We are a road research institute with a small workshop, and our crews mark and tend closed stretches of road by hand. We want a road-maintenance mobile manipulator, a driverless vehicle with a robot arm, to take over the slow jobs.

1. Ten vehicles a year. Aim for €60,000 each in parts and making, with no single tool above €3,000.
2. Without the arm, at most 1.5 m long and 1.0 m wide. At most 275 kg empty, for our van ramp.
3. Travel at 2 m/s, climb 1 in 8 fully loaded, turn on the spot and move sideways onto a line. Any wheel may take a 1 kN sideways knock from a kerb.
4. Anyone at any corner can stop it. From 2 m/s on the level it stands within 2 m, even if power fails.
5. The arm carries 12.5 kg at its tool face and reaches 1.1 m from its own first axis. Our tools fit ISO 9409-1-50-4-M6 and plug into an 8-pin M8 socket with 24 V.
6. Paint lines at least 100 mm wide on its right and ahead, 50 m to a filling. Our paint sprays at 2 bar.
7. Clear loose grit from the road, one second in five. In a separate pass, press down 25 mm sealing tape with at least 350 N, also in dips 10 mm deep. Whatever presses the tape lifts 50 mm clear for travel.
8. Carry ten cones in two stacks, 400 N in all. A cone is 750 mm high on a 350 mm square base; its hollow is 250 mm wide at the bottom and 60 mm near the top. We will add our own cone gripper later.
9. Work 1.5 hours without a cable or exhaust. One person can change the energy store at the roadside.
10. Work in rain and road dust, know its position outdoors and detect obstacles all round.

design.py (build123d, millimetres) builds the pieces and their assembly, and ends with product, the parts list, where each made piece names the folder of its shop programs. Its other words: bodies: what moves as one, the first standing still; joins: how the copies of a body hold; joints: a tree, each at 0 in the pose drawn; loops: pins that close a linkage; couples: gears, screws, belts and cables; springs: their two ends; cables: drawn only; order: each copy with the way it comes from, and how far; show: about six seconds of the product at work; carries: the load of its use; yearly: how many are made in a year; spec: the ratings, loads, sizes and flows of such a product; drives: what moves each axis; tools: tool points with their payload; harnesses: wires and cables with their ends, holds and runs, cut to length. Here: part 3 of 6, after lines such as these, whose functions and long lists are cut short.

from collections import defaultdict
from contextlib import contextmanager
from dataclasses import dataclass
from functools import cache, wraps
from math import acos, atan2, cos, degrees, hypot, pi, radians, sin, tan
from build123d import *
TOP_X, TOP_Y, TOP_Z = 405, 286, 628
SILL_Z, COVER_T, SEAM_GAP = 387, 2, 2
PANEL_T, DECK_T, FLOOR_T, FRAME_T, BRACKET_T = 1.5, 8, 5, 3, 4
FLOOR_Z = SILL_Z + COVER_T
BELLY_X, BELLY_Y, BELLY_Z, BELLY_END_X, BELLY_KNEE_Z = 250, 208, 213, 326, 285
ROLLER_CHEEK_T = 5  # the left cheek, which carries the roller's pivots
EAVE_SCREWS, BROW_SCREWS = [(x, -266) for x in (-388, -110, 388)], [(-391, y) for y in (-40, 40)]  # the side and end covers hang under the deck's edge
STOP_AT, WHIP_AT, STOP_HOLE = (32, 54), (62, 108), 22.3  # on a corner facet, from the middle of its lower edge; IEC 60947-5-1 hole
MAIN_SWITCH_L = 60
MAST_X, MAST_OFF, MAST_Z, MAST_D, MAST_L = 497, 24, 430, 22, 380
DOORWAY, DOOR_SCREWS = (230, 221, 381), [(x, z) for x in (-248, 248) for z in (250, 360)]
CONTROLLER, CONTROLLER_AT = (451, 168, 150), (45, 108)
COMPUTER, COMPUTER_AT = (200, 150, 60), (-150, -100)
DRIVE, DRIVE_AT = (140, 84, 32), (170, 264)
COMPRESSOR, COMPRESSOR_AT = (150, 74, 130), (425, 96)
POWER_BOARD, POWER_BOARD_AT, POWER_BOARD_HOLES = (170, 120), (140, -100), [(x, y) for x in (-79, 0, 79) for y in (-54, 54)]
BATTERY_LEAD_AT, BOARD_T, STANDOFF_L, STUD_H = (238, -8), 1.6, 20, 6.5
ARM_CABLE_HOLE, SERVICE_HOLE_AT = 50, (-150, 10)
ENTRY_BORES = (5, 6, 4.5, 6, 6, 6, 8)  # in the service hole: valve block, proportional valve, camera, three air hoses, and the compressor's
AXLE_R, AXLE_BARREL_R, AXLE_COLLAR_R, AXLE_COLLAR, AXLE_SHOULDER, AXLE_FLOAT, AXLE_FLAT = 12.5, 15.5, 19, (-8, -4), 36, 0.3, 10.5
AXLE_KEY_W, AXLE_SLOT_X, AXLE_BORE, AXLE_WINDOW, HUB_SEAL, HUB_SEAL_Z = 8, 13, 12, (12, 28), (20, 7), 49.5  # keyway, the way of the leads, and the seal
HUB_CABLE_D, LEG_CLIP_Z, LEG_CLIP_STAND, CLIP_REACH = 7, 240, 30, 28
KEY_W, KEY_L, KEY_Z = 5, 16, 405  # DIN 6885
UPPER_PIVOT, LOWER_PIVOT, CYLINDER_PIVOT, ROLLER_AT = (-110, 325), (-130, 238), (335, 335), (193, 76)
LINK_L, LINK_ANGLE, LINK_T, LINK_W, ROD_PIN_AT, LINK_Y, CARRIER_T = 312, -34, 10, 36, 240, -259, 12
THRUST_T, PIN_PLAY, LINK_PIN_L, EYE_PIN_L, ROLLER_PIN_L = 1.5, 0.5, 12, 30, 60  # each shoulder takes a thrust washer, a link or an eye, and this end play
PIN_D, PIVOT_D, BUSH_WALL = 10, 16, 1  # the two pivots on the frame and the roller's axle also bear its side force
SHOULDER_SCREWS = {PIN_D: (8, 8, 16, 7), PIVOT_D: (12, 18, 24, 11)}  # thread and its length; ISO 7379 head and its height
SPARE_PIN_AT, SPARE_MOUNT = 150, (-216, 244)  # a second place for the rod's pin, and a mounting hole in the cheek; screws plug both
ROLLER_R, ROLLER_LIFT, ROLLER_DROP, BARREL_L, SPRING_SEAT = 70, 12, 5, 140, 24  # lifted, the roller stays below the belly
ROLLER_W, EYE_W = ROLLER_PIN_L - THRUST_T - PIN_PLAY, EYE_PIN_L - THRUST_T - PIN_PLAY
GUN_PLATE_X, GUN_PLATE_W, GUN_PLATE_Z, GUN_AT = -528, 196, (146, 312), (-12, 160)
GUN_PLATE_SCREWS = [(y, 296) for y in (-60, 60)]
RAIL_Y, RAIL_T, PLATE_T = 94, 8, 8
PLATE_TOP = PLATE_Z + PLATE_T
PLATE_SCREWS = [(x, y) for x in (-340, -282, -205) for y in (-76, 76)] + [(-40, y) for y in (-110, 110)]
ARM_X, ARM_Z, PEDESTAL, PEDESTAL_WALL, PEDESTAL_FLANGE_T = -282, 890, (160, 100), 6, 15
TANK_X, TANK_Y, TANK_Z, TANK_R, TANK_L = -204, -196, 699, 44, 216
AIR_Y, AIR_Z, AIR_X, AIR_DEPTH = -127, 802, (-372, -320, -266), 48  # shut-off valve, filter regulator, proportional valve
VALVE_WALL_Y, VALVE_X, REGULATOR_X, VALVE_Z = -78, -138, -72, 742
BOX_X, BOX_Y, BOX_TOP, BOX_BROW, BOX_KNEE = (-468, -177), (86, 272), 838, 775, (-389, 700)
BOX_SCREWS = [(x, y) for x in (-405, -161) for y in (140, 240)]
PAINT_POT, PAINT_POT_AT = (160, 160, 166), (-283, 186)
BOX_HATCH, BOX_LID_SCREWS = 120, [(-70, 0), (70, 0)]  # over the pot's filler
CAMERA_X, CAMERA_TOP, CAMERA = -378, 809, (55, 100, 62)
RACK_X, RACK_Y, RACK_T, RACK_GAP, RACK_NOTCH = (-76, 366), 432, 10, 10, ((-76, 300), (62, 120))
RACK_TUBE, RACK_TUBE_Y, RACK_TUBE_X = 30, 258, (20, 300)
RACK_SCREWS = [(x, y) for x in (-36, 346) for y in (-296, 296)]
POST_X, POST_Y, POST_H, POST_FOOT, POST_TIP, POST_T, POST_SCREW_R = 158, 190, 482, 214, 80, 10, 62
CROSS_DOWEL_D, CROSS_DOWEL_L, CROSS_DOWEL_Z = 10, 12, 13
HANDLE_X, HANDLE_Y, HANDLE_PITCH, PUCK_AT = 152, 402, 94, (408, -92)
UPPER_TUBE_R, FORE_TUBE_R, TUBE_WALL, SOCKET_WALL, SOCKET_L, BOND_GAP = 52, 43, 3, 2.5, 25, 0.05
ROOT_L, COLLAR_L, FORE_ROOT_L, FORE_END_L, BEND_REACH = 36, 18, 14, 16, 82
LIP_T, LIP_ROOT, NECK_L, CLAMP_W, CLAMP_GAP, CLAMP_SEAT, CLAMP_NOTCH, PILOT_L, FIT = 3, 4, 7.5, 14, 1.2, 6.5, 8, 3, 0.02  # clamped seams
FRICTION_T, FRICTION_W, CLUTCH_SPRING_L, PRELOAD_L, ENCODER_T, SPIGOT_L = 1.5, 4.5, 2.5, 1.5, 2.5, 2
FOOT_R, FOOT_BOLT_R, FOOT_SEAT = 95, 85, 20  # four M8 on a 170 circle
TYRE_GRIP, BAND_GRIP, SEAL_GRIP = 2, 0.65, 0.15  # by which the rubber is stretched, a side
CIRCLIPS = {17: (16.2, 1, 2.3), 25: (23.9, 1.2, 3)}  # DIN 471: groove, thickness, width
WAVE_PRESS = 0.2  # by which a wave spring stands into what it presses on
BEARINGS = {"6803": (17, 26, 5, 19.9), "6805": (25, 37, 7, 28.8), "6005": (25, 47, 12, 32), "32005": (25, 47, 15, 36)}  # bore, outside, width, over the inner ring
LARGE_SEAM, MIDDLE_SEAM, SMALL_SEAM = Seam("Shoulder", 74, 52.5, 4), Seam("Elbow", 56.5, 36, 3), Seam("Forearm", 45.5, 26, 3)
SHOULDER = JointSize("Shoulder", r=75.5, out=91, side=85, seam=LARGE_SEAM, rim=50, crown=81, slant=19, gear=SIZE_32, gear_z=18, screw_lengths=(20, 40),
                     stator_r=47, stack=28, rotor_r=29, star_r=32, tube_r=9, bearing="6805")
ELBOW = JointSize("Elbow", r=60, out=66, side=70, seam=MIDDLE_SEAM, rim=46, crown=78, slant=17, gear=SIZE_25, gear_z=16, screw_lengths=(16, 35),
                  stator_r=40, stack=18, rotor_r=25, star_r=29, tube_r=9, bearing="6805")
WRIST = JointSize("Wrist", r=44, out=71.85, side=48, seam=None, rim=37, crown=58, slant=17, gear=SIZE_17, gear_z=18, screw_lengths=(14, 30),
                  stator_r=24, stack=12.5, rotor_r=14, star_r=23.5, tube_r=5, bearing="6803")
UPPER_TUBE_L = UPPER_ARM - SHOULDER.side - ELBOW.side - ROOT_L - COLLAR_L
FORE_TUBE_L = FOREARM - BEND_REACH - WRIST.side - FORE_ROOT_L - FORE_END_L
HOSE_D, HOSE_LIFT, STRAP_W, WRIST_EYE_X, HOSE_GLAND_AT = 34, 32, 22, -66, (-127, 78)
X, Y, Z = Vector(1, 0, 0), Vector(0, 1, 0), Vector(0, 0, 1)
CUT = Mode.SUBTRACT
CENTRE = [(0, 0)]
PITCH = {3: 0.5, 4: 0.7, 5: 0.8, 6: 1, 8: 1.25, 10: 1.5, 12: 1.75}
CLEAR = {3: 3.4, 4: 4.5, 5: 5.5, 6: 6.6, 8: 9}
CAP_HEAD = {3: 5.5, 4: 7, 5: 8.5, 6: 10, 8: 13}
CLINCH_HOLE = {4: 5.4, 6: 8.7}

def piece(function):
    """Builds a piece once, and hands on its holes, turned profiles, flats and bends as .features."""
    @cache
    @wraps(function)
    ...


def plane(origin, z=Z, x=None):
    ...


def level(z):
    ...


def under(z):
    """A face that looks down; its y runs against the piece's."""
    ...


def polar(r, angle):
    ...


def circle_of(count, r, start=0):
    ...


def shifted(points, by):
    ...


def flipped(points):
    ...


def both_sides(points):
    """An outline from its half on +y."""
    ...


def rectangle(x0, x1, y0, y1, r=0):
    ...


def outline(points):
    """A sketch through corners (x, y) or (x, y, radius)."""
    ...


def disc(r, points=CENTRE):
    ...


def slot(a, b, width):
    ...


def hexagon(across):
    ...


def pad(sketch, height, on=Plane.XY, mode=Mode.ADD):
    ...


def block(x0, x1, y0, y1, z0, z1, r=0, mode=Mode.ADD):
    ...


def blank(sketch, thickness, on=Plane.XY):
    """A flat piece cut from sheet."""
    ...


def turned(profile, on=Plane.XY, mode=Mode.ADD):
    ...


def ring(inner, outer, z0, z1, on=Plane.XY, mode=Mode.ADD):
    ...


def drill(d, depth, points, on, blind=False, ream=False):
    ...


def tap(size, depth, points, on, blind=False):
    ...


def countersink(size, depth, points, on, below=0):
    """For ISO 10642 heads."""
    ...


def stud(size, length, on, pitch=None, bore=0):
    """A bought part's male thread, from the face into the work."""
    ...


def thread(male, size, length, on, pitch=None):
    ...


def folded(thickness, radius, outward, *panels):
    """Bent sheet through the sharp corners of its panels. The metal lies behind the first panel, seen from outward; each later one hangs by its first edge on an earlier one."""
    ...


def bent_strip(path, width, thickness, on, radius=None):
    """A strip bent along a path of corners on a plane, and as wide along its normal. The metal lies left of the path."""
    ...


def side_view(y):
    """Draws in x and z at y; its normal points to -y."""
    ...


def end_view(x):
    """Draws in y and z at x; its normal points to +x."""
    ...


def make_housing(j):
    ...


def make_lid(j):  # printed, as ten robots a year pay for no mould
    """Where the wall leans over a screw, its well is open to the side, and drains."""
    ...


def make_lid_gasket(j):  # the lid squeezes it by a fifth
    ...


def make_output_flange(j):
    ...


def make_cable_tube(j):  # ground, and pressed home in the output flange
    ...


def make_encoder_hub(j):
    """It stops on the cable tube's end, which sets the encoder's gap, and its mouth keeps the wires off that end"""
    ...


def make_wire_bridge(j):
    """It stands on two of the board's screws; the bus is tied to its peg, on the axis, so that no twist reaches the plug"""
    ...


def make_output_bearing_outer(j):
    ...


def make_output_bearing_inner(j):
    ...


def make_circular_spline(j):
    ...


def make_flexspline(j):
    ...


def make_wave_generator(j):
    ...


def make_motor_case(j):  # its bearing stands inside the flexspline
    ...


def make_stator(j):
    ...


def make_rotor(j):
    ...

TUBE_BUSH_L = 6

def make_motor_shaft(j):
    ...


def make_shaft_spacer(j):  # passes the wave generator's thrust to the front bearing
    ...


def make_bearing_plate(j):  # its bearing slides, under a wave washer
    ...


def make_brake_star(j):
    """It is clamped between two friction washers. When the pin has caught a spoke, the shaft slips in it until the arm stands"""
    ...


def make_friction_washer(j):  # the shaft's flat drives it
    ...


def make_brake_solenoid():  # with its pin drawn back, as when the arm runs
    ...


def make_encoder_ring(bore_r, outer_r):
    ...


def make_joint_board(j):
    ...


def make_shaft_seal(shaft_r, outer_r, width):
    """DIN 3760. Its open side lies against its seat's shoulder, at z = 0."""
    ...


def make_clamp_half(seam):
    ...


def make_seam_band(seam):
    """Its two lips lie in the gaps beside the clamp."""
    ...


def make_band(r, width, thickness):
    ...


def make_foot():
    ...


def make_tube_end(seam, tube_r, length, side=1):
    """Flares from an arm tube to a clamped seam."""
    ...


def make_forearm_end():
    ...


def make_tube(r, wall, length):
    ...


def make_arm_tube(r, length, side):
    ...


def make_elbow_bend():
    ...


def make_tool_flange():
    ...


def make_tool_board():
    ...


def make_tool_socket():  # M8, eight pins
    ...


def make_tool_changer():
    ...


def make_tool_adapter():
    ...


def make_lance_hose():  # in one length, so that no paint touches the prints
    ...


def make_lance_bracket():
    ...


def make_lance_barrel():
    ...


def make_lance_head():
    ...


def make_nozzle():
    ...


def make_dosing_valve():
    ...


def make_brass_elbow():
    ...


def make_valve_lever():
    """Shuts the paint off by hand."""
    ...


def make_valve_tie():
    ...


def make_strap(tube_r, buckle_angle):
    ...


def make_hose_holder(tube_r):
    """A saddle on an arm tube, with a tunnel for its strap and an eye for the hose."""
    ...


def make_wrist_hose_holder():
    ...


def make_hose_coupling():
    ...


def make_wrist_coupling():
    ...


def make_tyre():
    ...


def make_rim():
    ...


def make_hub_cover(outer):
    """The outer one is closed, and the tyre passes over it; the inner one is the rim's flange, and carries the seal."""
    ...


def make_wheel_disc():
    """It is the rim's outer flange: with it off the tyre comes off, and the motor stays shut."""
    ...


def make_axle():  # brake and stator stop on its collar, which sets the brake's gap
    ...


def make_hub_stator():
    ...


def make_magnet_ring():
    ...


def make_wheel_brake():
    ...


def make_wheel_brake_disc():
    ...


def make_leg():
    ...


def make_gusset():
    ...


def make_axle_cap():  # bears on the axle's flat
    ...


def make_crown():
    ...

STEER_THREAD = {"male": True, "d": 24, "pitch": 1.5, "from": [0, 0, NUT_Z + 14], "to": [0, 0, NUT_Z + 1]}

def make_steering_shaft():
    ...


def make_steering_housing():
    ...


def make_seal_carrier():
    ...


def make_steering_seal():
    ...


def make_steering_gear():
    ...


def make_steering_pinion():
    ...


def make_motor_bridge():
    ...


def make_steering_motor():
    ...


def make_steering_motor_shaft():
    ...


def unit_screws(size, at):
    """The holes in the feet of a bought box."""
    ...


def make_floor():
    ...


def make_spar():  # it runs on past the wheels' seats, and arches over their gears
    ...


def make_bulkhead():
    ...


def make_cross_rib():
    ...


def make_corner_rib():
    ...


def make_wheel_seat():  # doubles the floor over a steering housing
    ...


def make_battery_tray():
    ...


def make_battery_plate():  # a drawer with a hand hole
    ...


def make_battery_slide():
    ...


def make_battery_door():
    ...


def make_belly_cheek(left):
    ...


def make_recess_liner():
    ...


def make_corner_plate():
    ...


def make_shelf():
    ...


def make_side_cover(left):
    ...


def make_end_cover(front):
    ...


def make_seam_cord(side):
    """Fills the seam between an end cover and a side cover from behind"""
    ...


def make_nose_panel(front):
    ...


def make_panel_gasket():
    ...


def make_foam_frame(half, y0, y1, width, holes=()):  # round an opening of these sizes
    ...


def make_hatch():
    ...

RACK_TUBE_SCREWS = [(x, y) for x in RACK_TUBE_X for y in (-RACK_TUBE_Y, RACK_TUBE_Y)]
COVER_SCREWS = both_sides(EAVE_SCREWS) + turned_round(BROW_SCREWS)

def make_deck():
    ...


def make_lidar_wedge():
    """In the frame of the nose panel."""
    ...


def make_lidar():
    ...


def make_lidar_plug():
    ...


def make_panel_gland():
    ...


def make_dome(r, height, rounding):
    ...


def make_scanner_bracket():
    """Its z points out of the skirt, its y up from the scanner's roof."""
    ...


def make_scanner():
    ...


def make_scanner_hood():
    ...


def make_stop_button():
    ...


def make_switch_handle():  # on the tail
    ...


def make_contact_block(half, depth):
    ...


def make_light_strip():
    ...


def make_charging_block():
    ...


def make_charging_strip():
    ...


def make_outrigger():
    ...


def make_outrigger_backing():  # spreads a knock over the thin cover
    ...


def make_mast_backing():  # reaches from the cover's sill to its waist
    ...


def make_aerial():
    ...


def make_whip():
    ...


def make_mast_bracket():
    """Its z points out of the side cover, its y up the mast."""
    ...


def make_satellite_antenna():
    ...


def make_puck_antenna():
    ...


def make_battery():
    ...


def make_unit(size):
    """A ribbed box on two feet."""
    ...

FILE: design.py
@piece
def make_power_board():
    with BuildPart() as board:
        block(-POWER_BOARD[0] / 2, POWER_BOARD[0] / 2, -POWER_BOARD[1] / 2, POWER_BOARD[1] / 2, 0, BOARD_T)
        drill(3.2, BOARD_T, POWER_BOARD_HOLES, level(BOARD_T))
    return board


# ======== Roller and blow gun under the body
LINK_SPAN = polar(LINK_L, LINK_ANGLE)
CARRIER_PINS = shifted([UPPER_PIVOT, LOWER_PIVOT], LINK_SPAN)
ROD_PIN = shifted([UPPER_PIVOT], polar(ROD_PIN_AT, LINK_ANGLE))[0]
CYLINDER_L = hypot(ROD_PIN[0] - CYLINDER_PIVOT[0], ROD_PIN[1] - CYLINDER_PIVOT[1])
SPRING_L = CYLINDER_L - SPRING_SEAT - BARREL_L


@piece
def make_pivot_boss():
    length, (size, thread_l, *_) = -LINK_Y - BELLY_Y, SHOULDER_SCREWS[PIVOT_D]
    with BuildPart() as boss:
        turned([(0, -ROLLER_CHEEK_T), (6, -ROLLER_CHEEK_T, 0.5), (6, 0), (14, 0), (14, length, 1), (0, length)])
        tap(size, thread_l + 2 * PITCH[size], CENTRE, level(length), blind=True)
    return boss


@piece
def make_roller_link(upper):
    with BuildPart() as link:
        blank(slot((0, 0), (LINK_L, 0), LINK_W + 8 * upper), LINK_T)
        for d, x in ((PIVOT_D, 0), (PIN_D, LINK_L)):
            drill(d + 2 * BUSH_WALL, LINK_T, [(x, 0)], level(LINK_T), ream=True)
        if upper:
            tap(8, LINK_T, [(ROD_PIN_AT, 0), (SPARE_PIN_AT, 0)], level(LINK_T))
    return link


@piece
def make_roller_carrier():
    (ux, uz), (lx, lz) = pins = shifted(CARRIER_PINS, (-ROLLER_AT[0], -ROLLER_AT[1]))
    with BuildPart() as carrier:
        blank(outline([(ux - 16, uz + 22, 14), (lx - 24, lz - 20, 14), (66, -34, 20), (66, 16, 20), (ux + 22, uz + 22, 14)]), CARRIER_T)
        tap(8, CARRIER_T, pins, level(CARRIER_T))
        tap(12, CARRIER_T, CENTRE, level(CARRIER_T))
        drill(24, CARRIER_T, [(42, -8)], level(CARRIER_T))
    return carrier


@piece
def make_roller():
    with BuildPart() as roller:
        turned([(PIVOT_D / 2 + 0.05, 0, 0.5), (ROLLER_R, 0, 5), (ROLLER_R, ROLLER_W, 5), (PIVOT_D / 2 + 0.05, ROLLER_W, 0.5)])
    return roller


@piece
def make_cylinder_lug():
    height = FLOOR_Z - CYLINDER_PIVOT[1]
    with BuildPart() as lug:
        blank(outline([(-13, -14, 10), (13, -14, 10), (22, height), (-22, height)]), CARRIER_T)
        tap(8, CARRIER_T, CENTRE, level(CARRIER_T))
    return lug


def cylinder_eye(z):
    ring(0, 11, -EYE_W / 2, EYE_W / 2, plane((0, 0, z), Y))
    ring(0, 5, -EYE_W / 2, EYE_W / 2, plane((0, 0, z), Y), CUT)


@piece
def make_cylinder_barrel():
    with BuildPart() as barrel:
        block(-9, 9, -12, 12, 0, 28)
        cylinder_eye(0)
        for z0, z1, half in ((28, 52, 24), (52, BARREL_L - 22, 22.5), (BARREL_L - 22, BARREL_L, 24)):
            block(-half, half, -half, half, z0, z1, 6)
        with Locations((0, 0, BARREL_L / 2 + 15)), PolarLocations(22.5, 4):
            Box(6, 5, BARREL_L - 74, mode=CUT)
        ring(0, 6.05, 45, BARREL_L, mode=CUT)
    return barrel


@piece
def make_cylinder_rod():
    seat = CYLINDER_L - SPRING_SEAT
    with BuildPart() as rod:
        ring(0, 6, BARREL_L - 48, seat)
        stud(10, 11, under(seat))
    return rod


@piece
def make_rod_eye():
    with BuildPart() as eye:
        turned([(0, 0), (13, 0), (13, 4), (8, 4), (8, SPRING_SEAT), (0, SPRING_SEAT)])
        cylinder_eye(SPRING_SEAT)
        tap(10, 13, CENTRE, under(0))
    return eye


@piece
def make_gun_hanger():
    with BuildPart() as hanger:
        bent_strip([(GUN_PLATE_X + 50, FLOOR_Z), (GUN_PLATE_X, FLOOR_Z), (GUN_PLATE_X, GUN_PLATE_Z[1] - 32)], GUN_PLATE_W - 16, FLOOR_T, side_view(GUN_PLATE_W / 2 - 8), FLOOR_T)
        tap(5, FLOOR_T, GUN_PLATE_SCREWS, plane((GUN_PLATE_X, 0, 0), -X))
    return hanger


GUN_SCREWS = shifted([(-10, 0), (10, 0)], (-GUN_AT[0], GUN_AT[1]))
GUN_CLIP_AT, GUN_INLET = (34, 250), plane((18, -28, 18), X)


@piece
def make_gun_plate():
    with BuildPart() as plate:
        blank(rectangle(-GUN_PLATE_W / 2, GUN_PLATE_W / 2, *GUN_PLATE_Z, 4), FLOOR_T)
        drill(CLEAR[5], FLOOR_T, GUN_PLATE_SCREWS + GUN_SCREWS, level(FLOOR_T))
        tap(4, FLOOR_T, [GUN_CLIP_AT], level(FLOOR_T))
    return plate


@piece
def make_blow_gun():
    """Its z points out of the plate, its y up."""
    with BuildPart() as gun:
        block(-18, 18, -40, 12, 0, 34, 4)
        turned([(0, -6), (13, -6), (13, 22), (9, 26), (9, 38), (3, 50), (0, 50)], plane((0, -38, 18), (-0.25, -1, 0.25)))
        tap(10, 8, CENTRE, GUN_INLET)
        tap(5, 10, [(-10, 0), (10, 0)], under(0), blind=True)
    return gun


@piece
def make_priority_valve():
    with BuildPart() as valve:
        pad(hexagon(14), 10)
        ring(0, 6, 10, 18)
        stud(10, 7, Plane.XY)
    return valve


@piece
def make_clip(d, stand):
    with BuildPart() as clip:
        block(-8, CLIP_REACH + 10, -6, 6, 0, 3, 2)
        block(CLIP_REACH - 7, CLIP_REACH + 7, -6, 6, 3, stand + 7)
        drill(d, 12, CENTRE, plane((CLIP_REACH, 6, stand), Y))
        drill(CLEAR[4], 3, CENTRE, level(3))
    return clip


# ======== Pedestal and air set
PEDESTAL_H = ARM_Z - PEDESTAL_FLANGE_T - PLATE_TOP
PEDESTAL_FRONT = plane((ARM_X - PEDESTAL[0] / 2, 0, 0), -X)
CAMERA_WALL_SCREWS, CAMERA_SCREWS = [(y, CAMERA_TOP + 30) for y in (-25, 25)], [(CAMERA_X - 16, y) for y in (-25, 25)]
AIR_WALL_Y = AIR_Y + AIR_DEPTH / 2
AIR_SCREWS, AIR_FOOT_SCREWS = [(AIR_X[0] + 12, AIR_Z), (AIR_X[2], AIR_Z)], [(x, AIR_WALL_Y - 22) for x in (-362, -250)]
VALVE_SCREWS = [(x, VALVE_Z + dz) for x in (VALVE_X, REGULATOR_X) for dz in (-12, 12)]
VALVE_FOOT_SCREWS = [(x, VALVE_WALL_Y + 24) for x in (-150, -60)]
TANK_FOOT = 20
TANK_SCREWS = [(TANK_X + end * (TANK_L / 2 + TANK_FOOT), TANK_Y + y) for end in (-1, 1) for y in (-26, 26)]


@piece
def make_rail():
    with BuildPart() as rail:
        blank(rectangle(-372, -24, -30, 30, 4), RAIL_T)
        drill(CLEAR[8], RAIL_T, [(x, y - RAIL_Y) for x, y in PLATE_SCREWS if y > 0], level(RAIL_T))
    return rail


@piece
def make_module_plate():
    top = level(PLATE_T)
    with BuildPart() as plate:
        blank(outline([(-378, -240, 14), (-16, -240, 14), (-16, 278, 14), (-418, 278, 8), (-418, 90, 8), (-378, 60, 8)]), PLATE_T)
        drill(CLEAR[8], PLATE_T, PLATE_SCREWS, top)
        drill(ARM_CABLE_HOLE, PLATE_T, [(ARM_X, 0), SERVICE_HOLE_AT], top)
        tap(5, PLATE_T, TANK_SCREWS + AIR_FOOT_SCREWS + VALVE_FOOT_SCREWS + BOX_SCREWS, top)
        tap(8, PLATE_T, [HOSE_GLAND_AT], top)
        tap(4, PLATE_T, unit_screws(PAINT_POT, PAINT_POT_AT), top)
        drill(11, PLATE_T, flipped(EAVE_SCREWS[:2]), top)  # the way to the right cover's screws
    return plate


@piece
def make_pedestal():
    x, y = PEDESTAL[0] / 2, PEDESTAL[1] / 2
    front = plane((-x, 0, -PLATE_TOP), -X)
    with BuildPart() as pedestal:
        block(-x, x, -y, y, 0, PEDESTAL_H, 8)
        block(PEDESTAL_WALL - x, x - PEDESTAL_WALL, PEDESTAL_WALL - y, y - PEDESTAL_WALL, 0, PEDESTAL_H, 8 - PEDESTAL_WALL, CUT)
        tap(5, PEDESTAL_WALL, CAMERA_WALL_SCREWS, front)
    return pedestal


@piece
def make_pedestal_flange():
    top = level(PEDESTAL_FLANGE_T)
    with BuildPart() as flange:
        turned([(30, 0, 1), (FOOT_R + 3, 0, 0.5), (FOOT_R + 3, PEDESTAL_FLANGE_T, 1), (30, PEDESTAL_FLANGE_T, 1)])
        tap(8, PEDESTAL_FLANGE_T, circle_of(4, FOOT_BOLT_R, 45), top)
        drill(8, PEDESTAL_FLANGE_T, circle_of(2, FOOT_BOLT_R, 90), top, ream=True)
    return flange


@piece
def make_camera_bracket():
    wall = PEDESTAL_FRONT.origin.X
    with BuildPart() as bracket:
        bent_strip([(CAMERA_X - 30, CAMERA_TOP), (wall, CAMERA_TOP), (wall, CAMERA_TOP + 42)], 84, FRAME_T, side_view(42))
        drill(CLEAR[5], FRAME_T, CAMERA_WALL_SCREWS, PEDESTAL_FRONT.offset(FRAME_T))
        drill(CLEAR[4], FRAME_T, CAMERA_SCREWS, level(CAMERA_TOP + FRAME_T))
    return bracket


CAMERA_BACK = plane((CAMERA_X, 0, CAMERA_TOP - CAMERA[2] / 2), -X)


@piece
def make_camera():
    depth, width, height = CAMERA
    with BuildPart() as camera:
        block(-width / 2, width / 2, -height / 2, height / 2, 0, depth - 18, 8)
        loft([level(depth - 18) * rectangle(-width / 2, width / 2, -height / 2, height / 2, 8), level(depth) * rectangle(6 - width / 2, width / 2 - 6, 8 - height / 2, height / 2 - 12, 8)])
        tap(4, 8, [(y, CAMERA_X - x) for x, y in CAMERA_SCREWS], plane((0, height / 2, 0), Y), blind=True)
    return camera


@piece
def make_camera_window():
    with BuildPart() as window:
        block(-34, 34, -15, 11, 0, 1, 6)
        pad(disc(7, [(-20, -2), (20, -2)]), 2)
    return window


@piece
def make_air_tank():
    half = TANK_L / 2
    with BuildPart() as tank:
        revolve(Plane.XZ * outline(both_sides([(0, half + 16), (10, half + 16), (10, half), (16, half), (TANK_R, half - 4, 14)])), Axis.Z)
        for face in (level(half + 16), under(-half - 16)):
            thread(True, 20, 16, face, 1.5)
            tap(12, 10, CENTRE, face)
    return tank


@piece
def make_tank_fitting():
    with BuildPart() as tee:
        pad(hexagon(17), 7)
        ring(0, 7.5, 7, 26)
        ring(0, 7, 0, 20, plane((0, 0, 18), X))
        stud(12, 8, Plane.XY, bore=6)
    return tee


@piece
def make_tank_bracket():
    height = TANK_Z - PLATE_TOP
    with BuildPart() as bracket:
        folded(FRAME_T, FRAME_T + 1, -X, [(0, -38, 0), (0, 38, 0), (0, 38, height), (0, 16, height + 22), (0, -16, height + 22), (0, -38, height)],
               [(0, -38, 0), (0, 38, 0), (TANK_FOOT + 9, 38, 0), (TANK_FOOT + 9, -38, 0)])
        drill(20.5, FRAME_T, [(0, height)], end_view(FRAME_T))
        drill(CLEAR[5], FRAME_T, [(TANK_FOOT, y - TANK_Y) for _, y in TANK_SCREWS[:2]], level(FRAME_T))
    return bracket


@piece
def make_air_set_bracket():
    back = AIR_WALL_Y + BRACKET_T
    with BuildPart() as bracket:
        bent_strip([(AIR_WALL_Y - 32, PLATE_TOP), (back, PLATE_TOP), (back, AIR_Z + 46)], 140, BRACKET_T, end_view(-376))
        drill(CLEAR[5], BRACKET_T, AIR_SCREWS, side_view(AIR_WALL_Y))
        drill(CLEAR[5], BRACKET_T, AIR_FOOT_SCREWS, level(PLATE_TOP + BRACKET_T))
    return bracket


@piece
def make_air_set():
    """Shut-off valve, filter regulator with bowl and knob, and the branch that feeds the proportional valve, in a row."""
    half, (valve_x, filter_x, last_x) = AIR_DEPTH / 2, AIR_X
    with BuildPart() as unit:
        for x in AIR_X:
            block(x - 22, x + 22, -half, half, -24, 24, 6)
        block(valve_x, last_x, -18, 18, -19, 19)
        turned([(0, -92), (6, -92), (6, -84), (20, -82, 6), (20, -24), (16, -24), (16, 34), (19, 34), (18, 78, 3), (0, 78)], plane((filter_x, 0, 0)))
        turned([(0, -62), (9, -62, 2), (9, -24), (0, -24)], plane((valve_x, 0, 0)))
        ring(0, 7, valve_x - 40, last_x + 36, Plane.YZ)
        ring(0, 8, -20, 9, plane((valve_x - 40, 0, 0)))
        tap(5, 10, [(-x, 0) for x, _ in AIR_SCREWS], plane((0, half, 0), Y), blind=True)
    return unit


@piece
def make_shut_off_knob():
    with BuildPart() as knob:
        turned([(0, 0), (20, 0), (20, 26), (16, 34), (0, 34)])
        pad(outline([(-18, 30), (18, 30), (14, 54, 4), (-14, 54, 4)]), 12, side_view(6))
    return knob


@piece
def make_proportional_valve():
    with BuildPart() as valve:
        block(-18, 26, -20, 20, 0, 56, 4)
        block(-36, 30, -22, 22, 56, 112, 5)
    return valve


@piece
def make_valve_plug():
    with BuildPart() as plug:
        turned([(0, 0), (9, 0), (9, 14), (8, 14), (8, 18), (10, 18), (10, 46), (6, 56), (0, 56)])
    return plug


@piece
def make_coil_plug():
    with BuildPart() as plug:
        block(-14, 14, -20, 20, 0, 22, 4)
    return plug


@piece
def make_gauge():
    with BuildPart() as gauge:
        turned([(0, 0), (8, 0), (8, 4), (22, 4, 2), (22, 22), (19, 22), (19, 19), (0, 19)])
        pad(outline([(-4, -5), (12, 9), (-5, -3)]), 2.5, level(19))
    return gauge


@piece
def make_gauge_dial():
    with BuildPart() as dial:
        ring(0, 19, 19, 20.5)
        pad(outline([(-4, -5), (12, 9), (-5, -3)]), 2.5, level(19), CUT)
        with Locations((0, 0, 20.5)), PolarLocations(16.5, 11, start_angle=-45, angular_range=297):
            Box(3, 0.7, 0.6, mode=CUT)
    return dial

@piece
def make_valve_bracket():
    with BuildPart() as bracket:
        bent_strip([(VALVE_WALL_Y, VALVE_Z + 24), (VALVE_WALL_Y, PLATE_TOP), (VALVE_WALL_Y + 34, PLATE_TOP)], 120, FRAME_T, end_view(-165))
        drill(CLEAR[4], FRAME_T, VALVE_SCREWS, side_view(VALVE_WALL_Y))
        drill(CLEAR[5], FRAME_T, VALVE_FOOT_SCREWS, level(PLATE_TOP + FRAME_T))
    return bracket


@piece
def make_valve_block():
    """Its z points out of the bracket, its y up."""
    with BuildPart() as valves:
        block(-30, 30, -22, 18, 0, 40, 3)
        for x in (-19, 0, 19):
            block(x - 8, x + 8, 18, 50, 4, 36, 2)
        tap(4, 8, [(0, -12), (0, 12)], under(0), blind=True)
    return valves


@piece
def make_regulator():
    with BuildPart() as regulator:
        block(-21, 21, -22, 20, 0, 40, 5)
        turned([(0, 0), (14, 0), (14, 14), (18, 14), (17, 52, 3), (0, 52)], plane((0, 20, 20), Y))
        ring(0, 7, VALVE_X + 30 - REGULATOR_X, 34, plane((0, 0, 20), X))
        tap(4, 8, [(0, -12), (0, 12)], under(0), blind=True)
    return regulator


BOX_SIDE = [(BOX_X[1], PLATE_TOP), (BOX_X[1], BOX_TOP), (BOX_X[0], BOX_TOP), (BOX_X[0], BOX_BROW), BOX_KNEE, (BOX_KNEE[0], PLATE_TOP)]
BOX_BEND_R, BOX_PORT, BOX_ROOF = 6, (120, 250, 678, 780), plane((*PAINT_POT_AT, BOX_TOP))


@piece
def make_box_top():
    """The back and top of the box over the paint pot."""
    with BuildPart() as top:
        bent_strip([(BOX_X[1] + 28, PLATE_TOP + COVER_T), (BOX_X[1], PLATE_TOP + COVER_T), *BOX_SIDE[1:3], (BOX_X[0], BOX_TOP - 30)], BOX_Y[1] - BOX_Y[0] - 2 * COVER_T, COVER_T, side_view(BOX_Y[1] - COVER_T), BOX_BEND_R - COVER_T)
        drill(CLEAR[5], COVER_T, BOX_SCREWS[2:], level(PLATE_TOP + COVER_T))
        pad(rectangle(*BOX_PORT, 15), -COVER_T, end_view(BOX_X[1]), CUT)  # for a hand at the push-in fittings
        pad(rectangle(-BOX_HATCH / 2, BOX_HATCH / 2, -BOX_HATCH / 2, BOX_HATCH / 2, 20), -COVER_T, BOX_ROOF, CUT)
        drill(CLINCH_HOLE[4], COVER_T, BOX_LID_SCREWS, BOX_ROOF)
    return top


@piece
def make_box_lid():
    x, y = BOX_HATCH / 2 + 20, BOX_HATCH / 2 + 10
    with BuildPart() as lid:
        blank(rectangle(-x, x, -y, y, 10), COVER_T)
        drill(CLEAR[4], COVER_T, BOX_LID_SCREWS, level(COVER_T))
    return lid


@piece
def make_box_front():
    with BuildPart() as front:
        bent_strip([(BOX_X[0], BOX_TOP - 30), *BOX_SIDE[3:5], (BOX_KNEE[0], PLATE_TOP + COVER_T), (BOX_KNEE[0] - 27, PLATE_TOP + COVER_T)], BOX_Y[1] - BOX_Y[0] - 2 * COVER_T, COVER_T, side_view(BOX_Y[1] - COVER_T), BOX_BEND_R - COVER_T)
        drill(CLEAR[5], COVER_T, BOX_SCREWS[:2], level(PLATE_TOP + COVER_T))
    return front


@piece
def make_box_cheek():
    with BuildPart() as cheek:
        blank(outline([(*p, BOX_BEND_R * (p[1] > PLATE_TOP)) for p in BOX_SIDE]), COVER_T)
    return cheek


@piece
def make_compressor():
    length, width, height = COMPRESSOR
    with BuildPart() as compressor:
        block(-length / 2 - 14, length / 2 + 14, -width / 2, width / 2, 0, 3, 4)
        block(-50, 50, -20, 20, 3, 16)
        turned([(0, -length / 2), (36, -length / 2, 5), (36, length / 2 - 20, 3), (0, length / 2 - 20)], plane((0, 0, 44), X))
        block(5, 50, -24, 24, 60, height, 8)
        drill(CLEAR[4], 3, unit_screws(COMPRESSOR, (0, 0)), level(3))
    return compressor


@piece
def make_paint_pot():
    length, width, height = PAINT_POT
    with BuildPart() as pot:
        block(-length / 2 - 14, length / 2 + 14, -width / 2, width / 2, 0, 3, 4)
        turned([(0, 3), (width / 2, 3, 4), (width / 2, height - 26, 8), (36, height - 26), (36, height - 18), (42, height - 18), (42, height, 2), (0, height)])
        drill(CLEAR[4], 3, unit_screws(PAINT_POT, (0, 0)), level(3))
    return pot


# ======== Cone rack
POST_SCREWS = [p for y in (-POST_Y, POST_Y) for p in shifted(circle_of(4, POST_SCREW_R), (POST_X, y))]
HANDLE_SCREWS = [(HANDLE_X + x * HANDLE_PITCH / 2, y * HANDLE_Y) for y in (-1, 1) for x in (-1, 1)]
RACK_HALF = [(*RACK_NOTCH[1], 10), (*RACK_NOTCH[0], 10), (RACK_X[0], RACK_Y, 4), (RACK_X[1], RACK_Y, 4)]


@piece
def make_rack_tube():
    half = RACK_TUBE / 2
    with BuildPart() as tube:
        block(RACK_TUBE_X[0] - 25, RACK_TUBE_X[1] + 25, -half, half, -half, half)
        block(RACK_TUBE_X[0] - 25, RACK_TUBE_X[1] + 25, 3 - half, half - 3, 3 - half, half - 3, mode=CUT)
        drill(CLEAR[6], RACK_TUBE, [(x, 0) for x in RACK_TUBE_X], level(half))
    return tube


@piece
def make_rack_base():
    top, (x, y) = level(RACK_T), PUCK_AT
    ear = [(RACK_X[1], y + 40, 8), (x + 36, y + 36, 25), (x + 36, y - 36, 25), (RACK_X[1], y - 40, 8)]
    with BuildPart() as base:
        blank(outline(RACK_HALF + ear + both_sides(RACK_HALF)[len(RACK_HALF):]), RACK_T)
        for y0, y1, x0 in ((-220, 220, 105), (325, 395, -35), (-395, -325, -35)):
            block(x0, 325, y0, y1, 0, RACK_T, 20, CUT)
        countersink(6, RACK_T, RACK_TUBE_SCREWS, top, below=2.5)
        tap(6, RACK_T, RACK_SCREWS, top)
        tap(10, RACK_T, [PUCK_AT], top)
    return base


@piece
def make_rack_plate():
    with BuildPart() as plate:
        blank(outline(both_sides(RACK_HALF)), RACK_T)
        drill(CLEAR[6], RACK_T, RACK_SCREWS, level(RACK_T))
        countersink(5, RACK_T, POST_SCREWS + HANDLE_SCREWS, under(0))
    return plate


@piece
def make_post_blade(slotted_above):
    """Two blades are halved into each other to a cross."""
    half, middle = POST_T / 2 + 0.15, POST_H / 2
    with BuildPart() as blade:
        blank(outline([(-POST_FOOT / 2, 0), (POST_FOOT / 2, 0), (POST_TIP / 2, POST_H, 8), (-POST_TIP / 2, POST_H, 8)]), POST_T, side_view(POST_T / 2))
        block(-half, half, -POST_T, POST_T, *((middle - 0.2, POST_H) if slotted_above else (0, middle + 0.2)), mode=CUT)
        drill(CROSS_DOWEL_D + 0.2, POST_T, shifted(circle_of(2, POST_SCREW_R), (0, CROSS_DOWEL_Z)), side_view(-POST_T / 2))
        drill(CLEAR[5], CROSS_DOWEL_Z + CROSS_DOWEL_D, circle_of(2, POST_SCREW_R), under(0), blind=True)
    return blade


@piece
def make_cross_dowel():
    r, half = CROSS_DOWEL_D / 2, CROSS_DOWEL_L / 2
    with BuildPart() as dowel:
        ring(0, r, -half, half, side_view(0))
        block(-0.6, 0.6, -half, 1.5 - half, -r, r, mode=CUT)
        tap(5, CROSS_DOWEL_D, CENTRE, under(-r))
    return dowel


@piece
def make_handle():
    half = HANDLE_PITCH / 2
    with BuildPart() as handle:
        pad(outline([(-half - 12, 0), (8 - half, 0), (10 - half, 32, 6), (half - 10, 32, 6), (half - 8, 0), (half + 12, 0), (half + 2, 42, 10), (-half - 2, 42, 10)]), 20, side_view(10))
        tap(5, 12, circle_of(2, half), under(0), blind=True)
    return handle


# ======== Standard parts
ENTRY_PLACES = circle_of(len(ENTRY_BORES), 15)


@piece
def make_screw(standard, d, length):
    head = {"ISO4762": [(d / 2, 0), (CAP_HEAD[d] / 2, 0), (CAP_HEAD[d] / 2, d, d / 10), (0, d)],
            "ISO7380": [(d / 2, 0), (0.95 * d, 0), (0.95 * d, 0.08 * d), (0.8 * d, 0.3 * d), (0.4 * d, 0.55 * d), (0, 0.55 * d)],
            "ISO10642": [(d / 2, -0.62 * d), (1.12 * d, 0), (0, 0)], "ISO4026": [(d / 2, 0), (0, 0)]}[standard]
    with BuildPart() as screw:
        turned([(0, -length), (d / 2, -length, d / 10), *head])
        pad(hexagon(d * {"ISO4762": 0.8, "ISO4026": 0.5}.get(standard, 0.62)), -0.4 * d, level(head[-1][1]), CUT)
    return screw


@piece
def make_shoulder_screw(d, top):
    """The shoulder stands on z = 0."""
    size, thread_l, head, height = SHOULDER_SCREWS[d]
    with BuildPart() as screw:
        turned([(0, 0), (d / 2 - FIT, 0), (d / 2 - FIT, top), (head / 2, top), (head / 2, top + height, 0.7), (0, top + height)])
        stud(size, thread_l, Plane.XY)
        pad(hexagon(d / 2), -0.4 * d, level(top + height), CUT)
    return screw


@piece
def make_thumb_screw():
    with BuildPart() as screw:
        turned([(0, 0), (8, 0, 0.4), (8, 3.5, 0.4), (0, 3.5)])
        stud(4, 8, Plane.XY)
    return screw


@piece
def make_nut(d, pitch, across, height):
    with BuildPart() as nut:
        pad(hexagon(across), height)
        drill(d, height, CENTRE, level(height))
        thread(False, d, height, level(height), pitch)
    return nut


@piece
def make_clinch_nut(d, outside, height):
    with BuildPart() as nut:
        turned([(d / 2, -0.9), (CLINCH_HOLE[d] / 2, -0.9), (CLINCH_HOLE[d] / 2, 0), (outside / 2, 0), (outside / 2, height), (d / 2, height)])
    return nut


@piece
def make_sleeve(bore, outside, z0, z1):
    with BuildPart() as sleeve:
        ring(bore / 2, outside / 2, z0, z1)
    return sleeve


@piece
def make_bearing_ring(number, side):
    """The inner ring is drawn with the row of balls, which runs in the outer ring's groove."""
    bore, outside, width, over = BEARINGS[number]
    seat, gap = (bore / 2, over / 2) if side == "inner" else (outside / 2, over / 2 + 0.1)
    with BuildPart() as race:
        turned([(seat, 0), (gap, 0), (gap, width / 2 - 1), (gap + min(2, width / 4), width / 2), (gap, width / 2 + 1), (gap, width), (seat, width)])
    return race


@piece
def make_wave_spring(bore, outside, thickness, height, waves):
    """It presses on what lies at that height."""
    lift = lambda k: (height + WAVE_PRESS - thickness) * (1 - cos(radians(30 * k))) / 2
    with BuildPart() as spring:
        loft([Plane.XZ.rotated((0, 0, 30 * k / waves)) * rectangle(bore / 2, outside / 2, lift(k), lift(k) + thickness) for k in range(4, 12 * waves + 3)], ruled=True)
    return spring


@piece
def make_circlip(d):
    groove, thickness, width = CIRCLIPS[d]
    lugs = [polar(groove / 2 + 2.2, side * 16) for side in (-1, 1)]
    with BuildPart() as circlip:
        pad(disc(groove / 2 + width) + disc(2.1, lugs) - disc(groove / 2) - disc(0.9, lugs) - rectangle(0, d, -0.6, 0.6), thickness)
    return circlip


@piece
def make_grommet(hole, sheet, bore):  # its membrane closes round the cable
    flange, wall = sheet / 2 + 1.5, hole / 2 - 1.7
    with BuildPart() as grommet:
        turned(both_sides([(bore / 2, 0.4), (wall, 0.4), (wall, flange, 0.5), (hole / 2 + 2, flange, 0.5), (hole / 2 + 2, sheet / 2), (hole / 2, sheet / 2)]))
    return grommet


@piece
def make_cable_entry():
    r = ARM_CABLE_HOLE / 2
    with BuildPart() as entry:
        turned([(0, -PLATE_T), (r + BAND_GRIP, -PLATE_T, 1), (r + BAND_GRIP, 0), (r + 4, 0), (r + 4, 2, 1), (0, 2)])
        for d, at in zip(ENTRY_BORES, ENTRY_PLACES):
            drill(d, PLATE_T + 2, [at], level(2))
    return entry


@piece
def make_standoff(stud_length):
    with BuildPart() as standoff:
        pad(hexagon(5.5), STANDOFF_L)
        stud(3, stud_length, Plane.XY)
        tap(3, 8, CENTRE, level(STANDOFF_L), blind=True)
    return standoff


@piece
def make_key():
    with BuildPart() as key:
        pad(slot((0, (KEY_W - KEY_L) / 2), (0, (KEY_L - KEY_W) / 2), KEY_W), KEY_W, Plane.YZ)
    return key


# ======== Parts list
PIECES, MAKERS = {}, {}
ALU, SHEET, CAST, STEEL, SHAFT_STEEL = "aluminium 6061-T6", "aluminium 5052-H32", "aluminium A356", "mild steel S235", "steel C45"
BLACK, BODY, RED, GREY, BRIGHT = "#17181b paint", "#1c2027 paint", "#8e1f2b paint", "#6d747d paint", "aluminium"
BLACK_PLASTIC, RUBBER = "#151619 plastic", "black rubber"


def made(name, material, finish, maker, *sizes, **more):
    PIECES[name], MAKERS[name] = {"folder": name.lower().replace(" ", "_"), "material": material, "finish": finish, **more}, (maker, sizes)


def bought(name, sold_as, finish, grams, maker, *sizes, **more):
    PIECES[name], MAKERS[name] = {"bought": sold_as, "finish": finish, "grams": grams, **more}, (maker, sizes)


def standard(name, sold_as, maker, *sizes):
    PIECES[name], MAKERS[name] = {"bought": sold_as}, (maker, sizes)
    return name


def shape(name):
    maker, sizes = MAKERS[name]
    return maker(*sizes)


def listed(name):
    """A piece's entry; a bought unit's has its threads."""
    if "grams" not in PIECES[name]:
        return PIECES[name]
    features = shape(name).features
    tapped = [{"male": False, "d": h["tap"], "pitch": PITCH[h["tap"]], "from": h["at"], "to": Vector(h["at"]) + Vector(h["along"]) * h["tap_depth"]} for h in features["holes"] if "tap" in h]
    return {**PIECES[name], "threads": tapped + features["threads"]} if tapped or features["threads"] else PIECES[name]


# Grams of the output bearing's rings, circular spline, flexspline, wave generator, stator and rotor; the motor's rating; strip, waves and newtons of the brake's spring.
# At a friction of 0.25 the stars slip at 3.8, 1.8 and 0.7 Nm: above the joints' peak torques, and under half of what the reducers bear for a moment.
# The slip is tried on the bench, and the friction washers are picked by their thickness
for j, grams, motor, strip, waves, newtons in ((SHOULDER, (1150, 750, 460, 280, 460, 780, 330), "48 V 750 W 3.6 Nm 15 A", 0.4, 5, 520),
                                               (ELBOW, (540, 340, 190, 150, 220, 370, 160), "48 V 550 W 1.8 Nm 12 A", 0.3, 5, 240),
                                               (WRIST, (250, 130, 80, 80, 90, 90, 25), "48 V 120 W 0.48 Nm 3 A", 0.25, 4, 130)):
    n = j.name
    gear = f"strain wave reducer with crossed roller bearing, SHG-{j.gear.size}-100-2SH, wave generator bored to order"
    motor = f"frameless brushless motor {2 * j.stator_r} mm, {motor}"
    made(f"{n} housing", CAST, GREY, make_housing, j)  # the castings go out for their T6 heat treatment, which is no step of their programs
    made(f"{n} lid", "ASA", "#6ba3cf plastic", make_lid, j)
    made(f"{n} lid gasket", "rubber EPDM", RUBBER, make_lid_gasket, j)
    made(f"{n} output flange", ALU, BRIGHT, make_output_flange, j)
    made(f"{n} cable tube", "stainless steel 304", "stainless steel", make_cable_tube, j)
    made(f"{n} motor case", ALU, BRIGHT, make_motor_case, j)
    made(f"{n} motor shaft", SHAFT_STEEL, "steel", make_motor_shaft, j)
    made(f"{n} shaft spacer", ALU, BRIGHT, make_shaft_spacer, j)
    made(f"{n} bearing plate", ALU, BRIGHT, make_bearing_plate, j)
    made(f"{n} brake star", "stainless spring steel 301", "stainless steel", make_brake_star, j)
    made(f"{n} board", "FR4", "green plastic", make_joint_board, j)
    made(f"{n} wire bridge", "ASA", BLACK_PLASTIC, make_wire_bridge, j)
    bought(f"{n} output bearing outer ring", gear, "steel", grams[0], make_output_bearing_outer, j)
    bought(f"{n} output bearing inner ring", gear, "steel", grams[1], make_output_bearing_inner, j)
    bought(f"{n} circular spline", gear, "steel", grams[2], make_circular_spline, j)
    bought(f"{n} flexspline", gear, "steel", grams[3], make_flexspline, j)
    bought(f"{n} wave generator", gear, "steel", grams[4], make_wave_generator, j)
    bought(f"{n} stator", motor, "copper", grams[5], make_stator, j)
    bought(f"{n} rotor", motor, "blackened steel", grams[6], make_rotor, j)
    bought(f"{n} seal", f"rotary lip seal DIN 3760 {2 * j.gear.spline_r:g}x{2 * j.gear.seal[0]:g}x{j.gear.seal[1]} NBR", RUBBER, j.gear.size ** 2 // 10, make_shaft_seal, j.gear.spline_r, *j.gear.seal, material="rubber NBR")
    bought(f"{n} brake spring", f"nested wave spring 17-7 PH for a {2 * j.shaft_r:g} shaft, two turns of {strip}, {CLUTCH_SPRING_L + 0.6:g} high when free, {newtons} N at {CLUTCH_SPRING_L}", "steel",
           round(0.145 * strip * (2 * j.shaft_r + 3), 1), make_wave_spring, 2 * j.shaft_r + 0.2, 2 * j.shaft_r + 6, 2 * strip, CLUTCH_SPRING_L, waves, flexible=True)
for size, j in (("Large", SHOULDER), ("Small", WRIST)):
    bought(f"{size} lead bush", f"insulating bush {j.lead_hole}x{j.race_w}, nylon", "white plastic", 0.2, make_sleeve, j.lead_hole - 1, j.lead_hole - 2 * BOND_GAP, 0, j.race_w)
    bought(f"{size} motor encoder ring", f"magnetic encoder ring, sintered NdFeB, {32 if j is SHOULDER else 24} poles on its face, bore {2 * j.shaft_r:g}", "blackened steel", 6, make_encoder_ring, j.shaft_r, j.shaft_r + 4.5)
    bought(f"{size} output encoder ring", f"magnetic encoder ring, sintered NdFeB, absolute, two poles across, bore {2 * j.tube_r + 5}", "blackened steel", 6, make_encoder_ring, j.tube_r + 2.5, j.tube_r + 7)
    made(f"{size} encoder hub", ALU, BRIGHT, make_encoder_hub, j)
    made(f"{size} friction washer", "phosphor bronze", "bronze", make_friction_washer, j)
    bought(f"{size} circlip", f"circlip DIN 471 {2 * j.shaft_r:g}x{j.circlip[1]}", "blackened steel", 2.4 if j is SHOULDER else 1.1, make_circlip, 2 * j.shaft_r)
    bought(f"{size} wave washer", f"wave washer for a {j.bearing} bearing, {PRELOAD_L + 2:g} high when free, 50 N at {PRELOAD_L}", "steel", 0.6 if j is SHOULDER else 0.4, make_wave_spring,
           BEARINGS[j.bearing][1] - 5, BEARINGS[j.bearing][1] - 0.2, 0.3, PRELOAD_L, 4 if j is SHOULDER else 3, flexible=True)
    bought(f"{size} tube bush", f"plain bush {2 * j.tube_r}x{2 * j.tube_r + 2}x{TUBE_BUSH_L}, polymer for 5 m/s", BLACK_PLASTIC, 0.5, make_sleeve, 2 * j.tube_r + 0.08, 2 * j.tube_r + 2.04, -TUBE_BUSH_L, 0)
for seam in (LARGE_SEAM, MIDDLE_SEAM, SMALL_SEAM):
    made(f"{seam.name} clamp half", "aluminium 7075-T6", BRIGHT, make_clamp_half, seam)
    bought(f"{seam.name} band", f"flat sealing ring {2 * seam.outer:g}x{CLAMP_W} EPDM", RUBBER, 7, make_seam_band, seam, material="rubber EPDM")
bought("Wrist band", "flat sealing ring 86x8 EPDM", RUBBER, 3, make_band, WRIST.branch_r, 8, 1.2, material="rubber EPDM")
bought("Brake solenoid", "brake solenoid 48 V 2 W with spring-loaded locking pin, stroke 3", "zinc steel", 10, make_brake_solenoid)
made("Arm foot", ALU, BRIGHT, make_foot)
made("Upper arm root", ALU, BRIGHT, make_tube_end, LARGE_SEAM, UPPER_TUBE_R, ROOT_L)
made("Upper arm tube", ALU, BRIGHT, make_arm_tube, UPPER_TUBE_R, UPPER_TUBE_L, 1)
made("Upper arm collar", ALU, BRIGHT, make_tube_end, MIDDLE_SEAM, UPPER_TUBE_R, COLLAR_L)
made("Elbow bend", CAST, GREY, make_elbow_bend)
made("Forearm root", ALU, BRIGHT, make_tube_end, SMALL_SEAM, FORE_TUBE_R, FORE_ROOT_L, -1)
made("Forearm tube", ALU, BRIGHT, make_arm_tube, FORE_TUBE_R, FORE_TUBE_L, -1)
made("Forearm end", ALU, BRIGHT, make_forearm_end)
made("Tool flange", ALU, BRIGHT, make_tool_flange)
made("Tool board", "FR4", "green plastic", make_tool_board)
bought("Board spacer", "spacer 3.2 x 6 x 3, nylon", "white plastic", 0.1, make_sleeve, 3.2, 6, 0, 3)
bought("Tool socket", "M8 panel socket, 8 pins, with leads", "nickel", 8, make_tool_socket)

bought("Tool changer", "manual tool changer ISO 9409-1-50-4-M6", "#16243f paint", 380, make_tool_changer)
made("Tool adapter", ALU, BRIGHT, make_tool_adapter)
made("Lance bracket", "PETG", BLACK_PLASTIC, make_lance_bracket)
made("Lance barrel", ALU, "#1b2a6b paint", make_lance_barrel)
bought("Lance hose", "PTFE hose 6x4", "white plastic", 14, make_lance_hose, flexible=True)
made("Lance head", "PETG", BLACK_PLASTIC, make_lance_head)
bought("Nozzle", "flat fan spray nozzle, 0.5 l/min at 2 bar, M10 stem with a sealed push-in port for 6 mm hose", "copper", 30, make_nozzle)
DOSING_UNIT = "dosing valve with hand shut-off, opened by air from 4 bar, closed by its spring, M12 stem with a sealed push-in port for 6 mm hose"
bought("Dosing valve", DOSING_UNIT, BRIGHT, 260, make_dosing_valve)
bought("Valve lever", DOSING_UNIT, BLACK_PLASTIC, 4, make_valve_lever)
bought("Valve tie", "cable tie 200 x 3.6, nylon", BLACK_PLASTIC, 1, make_valve_tie, flexible=True)
bought("Brass elbow", "hose elbow M10, brass", "brass", 30, make_brass_elbow)
made("Upper hose holder", "ASA", BLACK_PLASTIC, make_hose_holder, UPPER_TUBE_R)
made("Forearm hose holder", "ASA", BLACK_PLASTIC, make_hose_holder, FORE_TUBE_R)
made("Wrist hose holder", "ASA", BLACK_PLASTIC, make_wrist_hose_holder)
bought("Upper strap", "rubber clamping strap 22 wide, for a 104 tube", RUBBER, 18, make_strap, UPPER_TUBE_R, 60, material="rubber EPDM")
bought("Forearm strap", "rubber clamping strap 22 wide, for an 86 tube", RUBBER, 15, make_strap, FORE_TUBE_R, 255, material="rubber EPDM")
bought("Hose coupling", "hose coupling 34 with side inlets for 8 mm paint and 6 mm pilot tube, M8 foot", "nickel", 120, make_hose_coupling)
bought("Wrist coupling", "hose coupling 34 with outlets for 8 mm paint and 4 mm pilot tube", "nickel", 100, make_wrist_coupling)

bought("Tyre", "foam-filled tyre 308 x 124", RUBBER, 2600, make_tyre, material="rubber NR")
made("Rim", ALU, BRIGHT, make_rim)
made("Outer hub cover", ALU, BRIGHT, make_hub_cover, True, folder="hub_cover")
made("Inner hub cover", ALU, BLACK, make_hub_cover, False)
made("Wheel disc", ALU, BLACK, make_wheel_disc)
made("Axle", "alloy steel 42CrMo4", "blackened steel", make_axle)
HUB_MOTOR, WHEEL_BRAKE = "frameless hub motor with Hall sensors, 48 V 500 W 20 Nm", "power-off permanent-magnet brake 24 V 20 W, 25 Nm"
STEERING_MOTOR = "brushless servo motor 48 V 100 W with 25:1 gearhead, keyed shaft and multi-turn absolute encoder"
bought("Hub stator", HUB_MOTOR, "copper", 2300, make_hub_stator)
bought("Hub magnet ring", HUB_MOTOR, "steel", 1050, make_magnet_ring)
bought("Wheel brake", WHEEL_BRAKE, "zinc steel", 1100, make_wheel_brake)
bought("Wheel brake disc", WHEEL_BRAKE, "steel", 340, make_wheel_brake_disc)
bought("Hub seal", "rotary lip seal DIN 3760 25x40x7 NBR", RUBBER, 8, make_shaft_seal, AXLE_R, *HUB_SEAL, material="rubber NBR")
bought("Axle grommet", "cable sealing plug for a 12 mm bore", RUBBER, 1, make_sleeve, HUB_CABLE_D, AXLE_BORE + 2 * BAND_GRIP, -12, 0, material="rubber EPDM")
made("Leg", ALU, BLACK, make_leg)
made("Axle cap", SHAFT_STEEL, "blackened steel", make_axle_cap)
made("Crown", ALU, RED, make_crown)
made("Gusset", SHEET, RED, make_gusset)
made("Steering shaft", "alloy steel 42CrMo4", "blackened steel", make_steering_shaft, threads=[STEER_THREAD])
made("Steering housing", ALU, BLACK, make_steering_housing)
made("Seal carrier", ALU, BRIGHT, make_seal_carrier)
bought("Steering seal", "rotary lip seal 62x72x5 NBR", RUBBER, 8, make_steering_seal, material="rubber NBR")
made("Steering gear", SHAFT_STEEL, "steel", make_steering_gear)
made("Steering pinion", SHAFT_STEEL, "steel", make_steering_pinion)
made("Motor bridge", STEEL, "zinc steel", make_motor_bridge)
bought("Steering motor", STEERING_MOTOR, BLACK, 1150, make_steering_motor)
bought("Steering motor shaft", STEERING_MOTOR, "steel", 35, make_steering_motor_shaft)

made("Floor", STEEL, BLACK, make_floor)
made("Spar", STEEL, BLACK, make_spar)
made("Bulkhead", STEEL, BLACK, make_bulkhead)
made("Cross rib", STEEL, BLACK, make_cross_rib)
made("Corner rib", STEEL, BLACK, make_corner_rib)
made("Wheel seat", STEEL, BLACK, make_wheel_seat)
made("Battery tray", STEEL, BLACK, make_battery_tray)
made("Battery plate", ALU, BLACK, make_battery_plate)
made("Battery slide", "acetal (POM)", BLACK_PLASTIC, make_battery_slide)
made("Battery door", SHEET, BLACK, make_battery_door)
made("Belly cheek", STEEL, BLACK, make_belly_cheek, True)
made("Door cheek", STEEL, BLACK, make_belly_cheek, False)
made("Recess liner", STEEL, BLACK, make_recess_liner)
made("Corner plate", SHEET, RED, make_corner_plate)
made("Shelf", SHEET, BRIGHT, make_shelf)
made("Left cover", SHEET, BODY, make_side_cover, True)
made("Right cover", SHEET, BODY, make_side_cover, False)
made("Front cover", SHEET, BODY, make_end_cover, True)
made("Rear cover", SHEET, BODY, make_end_cover, False)
made("Nose panel", SHEET, BRIGHT, make_nose_panel, True)
made("Tail panel", SHEET, BRIGHT, make_nose_panel, False)
made("Hatch", SHEET, BODY, make_hatch)
made("Deck", ALU, BODY, make_deck)
FOAM_TAPE = "self-adhesive closed-cell foam tape 3 thick, {} wide"
bought("Deck gasket", FOAM_TAPE.format(20), RUBBER, 25, make_foam_frame, TOP_X - 23, 25 - TOP_Y, TOP_Y - 25, 20, tuple(COVER_SCREWS), material="foam EPDM")
bought("Panel gasket", FOAM_TAPE.format(20), RUBBER, 11, make_panel_gasket, material="foam EPDM")
bought("Hatch gasket", FOAM_TAPE.format(6), RUBBER, 1, make_foam_frame, 47, -24, 24, 6, material="foam EPDM")
bought("Door gasket", FOAM_TAPE.format(6), RUBBER, 4, make_foam_frame, *DOORWAY, 6, material="foam EPDM")
for name, side in (("Short", -1), ("Long", 1)):
    bought(f"{name} seam cord", "closed-cell foam cord 6 mm", RUBBER, 2, make_seam_cord, side, material="foam EPDM")
made("Lidar wedge", "ASA", BLACK_PLASTIC, make_lidar_wedge)
LIDAR_UNIT, SCANNER_UNIT = "hemispherical 3D lidar, 24 V 13 W", "2D laser scanner, 24 V 4 W"
STOP_UNIT, CHARGING_UNIT = "emergency stop button 22 mm, 2 NC contacts 6 A", "charging contact block 58 V 15 A with blocking diode"
bought("Lidar", LIDAR_UNIT, BRIGHT, 780, make_lidar)
bought("Lidar dome", LIDAR_UNIT, "#0c1018 plastic", 140, make_dome, 43, 46, 42)
bought("Lidar plug", LIDAR_UNIT, BLACK_PLASTIC, 15, make_lidar_plug)
bought("Panel gland", "sealed M12 panel connector, 8 pins, with cable gland", BLACK_PLASTIC, 12, make_panel_gland)
made("Scanner bracket", SHEET, "#3d4249 paint", make_scanner_bracket)
bought("Scanner", SCANNER_UNIT, "#a9afb0 paint", 200, make_scanner)
bought("Scanner hood", SCANNER_UNIT, BLACK_PLASTIC, 50, make_scanner_hood)
bought("Stop button", "mushroom head 22 mm, turn to release", "#c8202f plastic", 25, make_stop_button)
bought("Stop collar", "yellow legend disc 56 mm", "#d9b81e plastic", 4, make_sleeve, STOP_HOLE, 56, 0, 1.5)
bought("Stop contacts", STOP_UNIT, BLACK_PLASTIC, 30, make_contact_block, 15, 40)
bought("Main switch handle", "lockable rotary handle 22 mm", "#c8202f plastic", 45, make_switch_handle)
bought("Main switch", "main switch, 2 poles, 100 A 60 V DC", BLACK_PLASTIC, 190, make_contact_block, 28, MAIN_SWITCH_L)
bought("Light strip", "self-adhesive LED strip 24 V 1 W", "#7474d8 plastic", 6, make_light_strip)
bought("Charging block", CHARGING_UNIT, "#2a2c32 plastic", 90, make_charging_block)
bought("Charging contact", CHARGING_UNIT, "copper", 38, make_charging_strip)
made("Outrigger", ALU, BRIGHT, make_outrigger)
made("Outrigger backing", SHEET, BRIGHT, make_outrigger_backing)
made("Mast backing", SHEET, BRIGHT, make_mast_backing)
bought("Aerial", "radio aerial 186 mm, M12 stud", BLACK_PLASTIC, 140, make_aerial)
bought("Whip", "whip aerial 305 mm, M10 stud", BLACK_PLASTIC, 35, make_whip)
made("Mast bracket", "ASA", BLACK_PLASTIC, make_mast_bracket)
made("Mast", ALU, BLACK, make_tube, MAST_D / 2, 2, MAST_L)
bought("Satellite antenna", "GNSS antenna 156 mm", "white plastic", 400, make_satellite_antenna)
bought("Puck antenna", "Wi-Fi puck antenna, M10 stud", "#2c343d plastic", 120, make_puck_antenna)
bought("Battery", "LiFePO4 battery 48 V 30 Ah for 90 A, with BMS, thermistor, 80 A fuse and SB175 socket", "#2f4f7f paint", 17000, make_battery)
bought("Arm controller", "arm controller for 48 V DC, 600 W", BRIGHT, 4300, make_unit, CONTROLLER)
bought("Computer", "vehicle computer 48 V 60 W with inertial sensor, GNSS receiver, radios and I/O", "#3d4249 paint", 2200, make_unit, COMPUTER)
bought("Wheel drive", "two-axis brushless motor drive 48 V 2 x 30 A, CAN, with brake output", "#3d4249 paint", 450, make_unit, DRIVE)
made("Power board", "FR4", "green plastic", make_power_board)

made("Pivot boss", STEEL, BLACK, make_pivot_boss)
made("Upper link", STEEL, BLACK, make_roller_link, True)
made("Lower link", STEEL, BLACK, make_roller_link, False)
bought("Link bush", "plain bearing bush 10x12x10, PTFE-lined bronze", "bronze", 3, make_sleeve, 10.02, 12.04, 0, LINK_T)
bought("Thrust washer", "thrust washer 10x20x1.5, PTFE-lined bronze", "bronze", 3, make_sleeve, 10.2, 20, 0, THRUST_T)
bought("Pivot bush", "plain bearing bush 16x18x10, PTFE-lined bronze", "bronze", 4, make_sleeve, PIVOT_D + 0.02, PIVOT_D + 2 * BUSH_WALL + 0.04, 0, LINK_T)
bought("Pivot washer", "thrust washer 16x30x1.5, PTFE-lined bronze", "bronze", 6, make_sleeve, PIVOT_D + 0.2, 30, 0, THRUST_T)
